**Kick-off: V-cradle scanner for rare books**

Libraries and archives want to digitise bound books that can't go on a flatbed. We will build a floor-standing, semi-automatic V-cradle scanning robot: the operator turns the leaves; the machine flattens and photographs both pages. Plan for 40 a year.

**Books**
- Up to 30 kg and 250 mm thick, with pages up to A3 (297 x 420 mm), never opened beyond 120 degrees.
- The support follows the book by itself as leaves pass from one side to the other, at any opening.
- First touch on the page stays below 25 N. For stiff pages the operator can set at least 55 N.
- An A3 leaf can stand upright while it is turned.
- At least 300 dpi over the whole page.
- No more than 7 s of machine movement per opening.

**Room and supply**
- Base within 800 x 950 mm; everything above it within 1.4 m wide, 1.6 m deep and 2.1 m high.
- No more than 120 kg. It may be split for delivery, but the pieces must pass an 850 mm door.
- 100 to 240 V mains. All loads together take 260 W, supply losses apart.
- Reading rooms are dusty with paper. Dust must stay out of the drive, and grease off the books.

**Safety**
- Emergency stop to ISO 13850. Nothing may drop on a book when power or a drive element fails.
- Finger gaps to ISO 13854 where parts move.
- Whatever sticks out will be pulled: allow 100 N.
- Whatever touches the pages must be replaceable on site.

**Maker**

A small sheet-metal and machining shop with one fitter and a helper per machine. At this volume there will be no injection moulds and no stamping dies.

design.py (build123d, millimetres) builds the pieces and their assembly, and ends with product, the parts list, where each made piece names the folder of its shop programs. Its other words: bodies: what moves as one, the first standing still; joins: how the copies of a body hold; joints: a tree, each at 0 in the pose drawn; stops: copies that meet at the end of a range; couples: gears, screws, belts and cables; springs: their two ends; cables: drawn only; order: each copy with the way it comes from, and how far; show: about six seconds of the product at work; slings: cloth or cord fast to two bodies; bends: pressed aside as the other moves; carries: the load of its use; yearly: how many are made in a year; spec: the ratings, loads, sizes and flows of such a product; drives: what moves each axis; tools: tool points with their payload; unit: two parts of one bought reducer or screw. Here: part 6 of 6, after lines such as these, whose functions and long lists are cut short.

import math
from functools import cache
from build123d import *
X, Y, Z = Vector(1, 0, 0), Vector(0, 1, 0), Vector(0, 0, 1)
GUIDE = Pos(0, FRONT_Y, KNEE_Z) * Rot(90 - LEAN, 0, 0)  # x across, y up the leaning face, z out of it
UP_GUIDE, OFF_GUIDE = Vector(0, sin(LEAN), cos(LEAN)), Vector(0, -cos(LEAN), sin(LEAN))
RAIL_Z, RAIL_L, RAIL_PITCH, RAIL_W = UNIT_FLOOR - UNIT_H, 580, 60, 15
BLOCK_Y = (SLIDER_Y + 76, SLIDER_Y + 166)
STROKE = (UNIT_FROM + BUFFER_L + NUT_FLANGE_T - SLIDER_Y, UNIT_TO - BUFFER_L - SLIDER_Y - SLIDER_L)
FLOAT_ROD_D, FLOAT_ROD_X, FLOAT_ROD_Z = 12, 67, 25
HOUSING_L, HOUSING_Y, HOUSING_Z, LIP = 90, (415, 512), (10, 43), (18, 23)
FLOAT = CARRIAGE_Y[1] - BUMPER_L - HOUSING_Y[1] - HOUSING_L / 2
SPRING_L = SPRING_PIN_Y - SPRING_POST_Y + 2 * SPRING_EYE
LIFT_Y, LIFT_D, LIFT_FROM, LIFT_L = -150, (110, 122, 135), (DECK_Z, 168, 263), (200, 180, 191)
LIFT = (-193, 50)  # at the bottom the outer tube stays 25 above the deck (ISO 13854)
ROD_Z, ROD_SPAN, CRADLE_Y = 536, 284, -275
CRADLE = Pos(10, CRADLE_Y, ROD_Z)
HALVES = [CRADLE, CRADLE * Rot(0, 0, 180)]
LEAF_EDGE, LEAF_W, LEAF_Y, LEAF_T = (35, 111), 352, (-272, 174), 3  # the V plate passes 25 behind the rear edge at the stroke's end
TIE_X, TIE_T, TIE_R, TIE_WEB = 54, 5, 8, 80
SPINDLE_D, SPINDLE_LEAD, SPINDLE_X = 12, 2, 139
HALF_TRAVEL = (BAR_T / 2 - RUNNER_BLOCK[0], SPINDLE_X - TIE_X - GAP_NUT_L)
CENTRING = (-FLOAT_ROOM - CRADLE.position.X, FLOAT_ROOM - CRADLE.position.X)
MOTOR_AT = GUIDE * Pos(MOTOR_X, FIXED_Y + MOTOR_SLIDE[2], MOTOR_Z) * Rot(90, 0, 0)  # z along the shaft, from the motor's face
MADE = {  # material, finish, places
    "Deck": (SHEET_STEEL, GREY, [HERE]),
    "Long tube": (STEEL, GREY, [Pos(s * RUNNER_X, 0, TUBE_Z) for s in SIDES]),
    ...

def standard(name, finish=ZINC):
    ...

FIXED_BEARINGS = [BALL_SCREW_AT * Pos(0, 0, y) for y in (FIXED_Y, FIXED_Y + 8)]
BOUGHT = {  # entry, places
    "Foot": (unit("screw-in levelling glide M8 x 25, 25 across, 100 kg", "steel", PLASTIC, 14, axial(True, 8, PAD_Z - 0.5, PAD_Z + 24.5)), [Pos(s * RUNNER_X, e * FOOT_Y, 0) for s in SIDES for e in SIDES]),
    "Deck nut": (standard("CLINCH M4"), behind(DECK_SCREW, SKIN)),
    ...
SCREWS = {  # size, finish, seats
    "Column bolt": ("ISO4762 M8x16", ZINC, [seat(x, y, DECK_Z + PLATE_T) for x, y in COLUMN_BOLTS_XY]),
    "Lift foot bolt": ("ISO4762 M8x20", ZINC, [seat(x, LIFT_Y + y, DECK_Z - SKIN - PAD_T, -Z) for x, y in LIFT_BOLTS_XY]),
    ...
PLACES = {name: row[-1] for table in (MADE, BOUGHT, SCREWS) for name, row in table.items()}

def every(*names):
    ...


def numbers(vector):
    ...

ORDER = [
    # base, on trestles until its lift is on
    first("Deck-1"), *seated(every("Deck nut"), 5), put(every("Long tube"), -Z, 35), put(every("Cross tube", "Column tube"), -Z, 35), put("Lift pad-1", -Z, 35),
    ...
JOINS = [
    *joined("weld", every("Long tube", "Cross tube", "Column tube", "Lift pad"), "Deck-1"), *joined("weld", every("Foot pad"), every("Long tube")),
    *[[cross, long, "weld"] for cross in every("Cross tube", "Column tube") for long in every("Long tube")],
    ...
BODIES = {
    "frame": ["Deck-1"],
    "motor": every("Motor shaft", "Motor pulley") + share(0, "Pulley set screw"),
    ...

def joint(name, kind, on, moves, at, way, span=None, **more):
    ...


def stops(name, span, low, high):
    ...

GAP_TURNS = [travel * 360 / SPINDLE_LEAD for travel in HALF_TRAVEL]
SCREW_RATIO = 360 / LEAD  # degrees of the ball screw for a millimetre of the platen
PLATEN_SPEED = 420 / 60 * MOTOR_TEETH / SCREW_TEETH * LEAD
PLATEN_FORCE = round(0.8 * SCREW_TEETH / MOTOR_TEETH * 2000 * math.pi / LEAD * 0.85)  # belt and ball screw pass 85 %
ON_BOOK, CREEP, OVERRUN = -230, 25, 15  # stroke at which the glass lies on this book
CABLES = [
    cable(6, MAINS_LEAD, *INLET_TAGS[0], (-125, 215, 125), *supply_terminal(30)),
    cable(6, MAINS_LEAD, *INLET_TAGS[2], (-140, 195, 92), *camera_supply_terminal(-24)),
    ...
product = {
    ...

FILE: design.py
    "pieces": {**{name: {"folder": name.lower().replace(" ", "_"), "material": material, "finish": finish} for name, (material, finish, _) in MADE.items()},
               **{name: entry for name, (entry, _) in BOUGHT.items()},
               **{name: standard(size, finish) for name, (size, finish, _) in SCREWS.items()}},
    "bodies": BODIES,
    "joins": JOINS,
    "joints": [
        # its whole stroke is free with the table down; with the table higher, the glass lands on book or leaves first
        joint("platen", "slide", "frame", "carriage", GUIDE * Pos(0, sum(BLOCK_Y) / 2, RAIL_Z + RAIL_W / 2), UP_GUIDE, STROKE, after={"lift": LIFT[0]}),
        joint("ball screw", "hinge", "frame", "ball screw", FIXED_BEARINGS[1], UP_GUIDE),
        joint("platen motor", "hinge", "frame", "motor", MOTOR_AT, UP_GUIDE),
        # what the springs leave of its weight keeps the glass on its lower stop, until the book lifts it
        joint("float", "slide", "carriage", "glass", GUIDE * Pos(FLOAT_ROD_X, sum(HOUSING_Y) / 2, FLOAT_ROD_Z), UP_GUIDE, (0, FLOAT), holds_by="load"),
        joint("lift", "slide", "frame", "table", Pos(0, LIFT_Y, LIFT_FROM[2]), Z, LIFT),
        *[joint(stage, "slide", "frame", stage, Pos(0, LIFT_Y, LIFT_FROM[1]), Z, [end / 2 for end in LIFT]) for stage in ("lift stage", "lift screw")],
        # with the gap as drawn; each millimetre that a half is opened comes off both ends. A book over 108 thick has its thin side packed near its first and last leaves
        joint("centring", "slide", "table", "centre", CRADLE * Pos(0, -ROD_SPAN / 2, 0), X, CENTRING),
        joint("spine gap", "hinge", "centre", "spindle", CRADLE, X, GAP_TURNS),
        joint("right half", "slide", "centre", "right half", HALVES[0] * Pos(TIE_X, 0, 0), X, HALF_TRAVEL),
        joint("left half", "slide", "centre", "left half", HALVES[1] * Pos(TIE_X, 0, 0), -X, HALF_TRAVEL),
        joint("book", "slide", "centre", "book", CRADLE * Pos(0, 0, LEAF_EDGE[1]), Z, (0, 60), loose=True),
    ],
    # the sensors of the platen and the end switches of the lift stop them before these buffers do
    "stops": [*stops("platen", STROKE, ["Ball nut-1", "Buffer-1"], ["Slider-1", "Buffer-2"]),
              *stops("float", (0, FLOAT), ["Float housing-1", "Float ring-1"], ["Float housing-2", "Bumper-1"]),
              *stops("lift", LIFT, ["Guide block-1", "Lift ring-1"], ["Guide block-1", "Lift ring-2"]),
              *stops("centring", CENTRING, ["Runner bush-5", "Cradle ring-4"], ["Runner bush-1", "Cradle ring-1"]),
              *stops("right half", HALF_TRAVEL, ["Runner-1", "Centre bar-1"], ["Gap nut-1", "Thumb wheel-1"]),
              *stops("left half", HALF_TRAVEL, ["Runner-3", "Centre bar-1"], ["Gap nut-2", "End washer-1"])],
    "couples": [
        {"follows": "ball screw", "drive": "platen", "ratio": -SCREW_RATIO, "between": ["Ball screw-1", "Ball nut-1"], "unit": True},
        {"follows": "platen motor", "drive": "ball screw", "between": ["Motor pulley-1", "Screw pulley-1"], "belt": "Belt-1"},
        *[{"follows": stage.lower(), "drive": "lift", "ratio": 0.5, "between": [f"{stage}-1", "Lift head-1"], "unit": True} for stage in ("Lift stage", "Lift screw")],
        *[{"follows": half, "drive": "spine gap", "ratio": SPINDLE_LEAD / 360, "between": [nut, "Spindle-1"], "unit": True} for half, nut in zip(("right half", "left half"), every("Gap nut"))],
    ],
    "springs": [{"copy": copy, "from": ["glass", numbers(at.position)], "to": ["carriage", numbers((at * Pos(0, 0, SPRING_L)).position)]} for copy, at in zip(every("Relief spring"), PLACES["Relief spring"])],
    "bends": [["Cover band-1", copy] for copy in every("Slider", "Slide tape", "Wiper")],
    "slings": [["Energy chain-1", "frame", "carriage"]],
    "drives": [{"joint": "platen", "by": ["Gear motor-1", "Motor shaft-1"], "rated": PLATEN_FORCE, "peak": 2 * PLATEN_FORCE, "speed": PLATEN_SPEED, "brake": True},
               {"joint": "lift", "by": ["Lift motor-1", "Lift head-1"], "rated": 1500, "peak": 1500, "speed": 20, "brake": True}],  # its worm and screw lock themselves, without a brake
    "tools": [{"on": "Centre bar-1", "at": numbers((CRADLE * Pos(0, 0, LEAF_EDGE[1])).position), "payload_kg": 30}],  # midway between the leaves, which carry the book
    "carries": [{"on": ["Leaf right-1", "Leaf left-1"], "newtons": 300}],
    "cables": CABLES,
    "order": ORDER,
    "show": [{"move": {"centring": 60, "lift": -130, "spine gap": 1080}, "seconds": 1.3}, {"move": {"centring": -CRADLE.position.X, "lift": 0, "spine gap": 0}, "seconds": 1.3},
             {"move": {"platen": ON_BOOK + CREEP}, "seconds": 1.2}, {"move": {"platen": ON_BOOK}, "seconds": 1.2}, {"move": {"platen": ON_BOOK - OVERRUN, "float": OVERRUN}, "seconds": 0.7}, {"light": True, "seconds": 0.5},
             {"move": {"platen": ON_BOOK, "float": 0}, "seconds": 0.3}, {"move": {"platen": 0}, "seconds": 1.3}, {"move": {"centring": 0}, "seconds": 0.3}],
    "spec": {"grams": 90500, "size": [None, None, 1900], "volts": 230, "watts": 260},
}
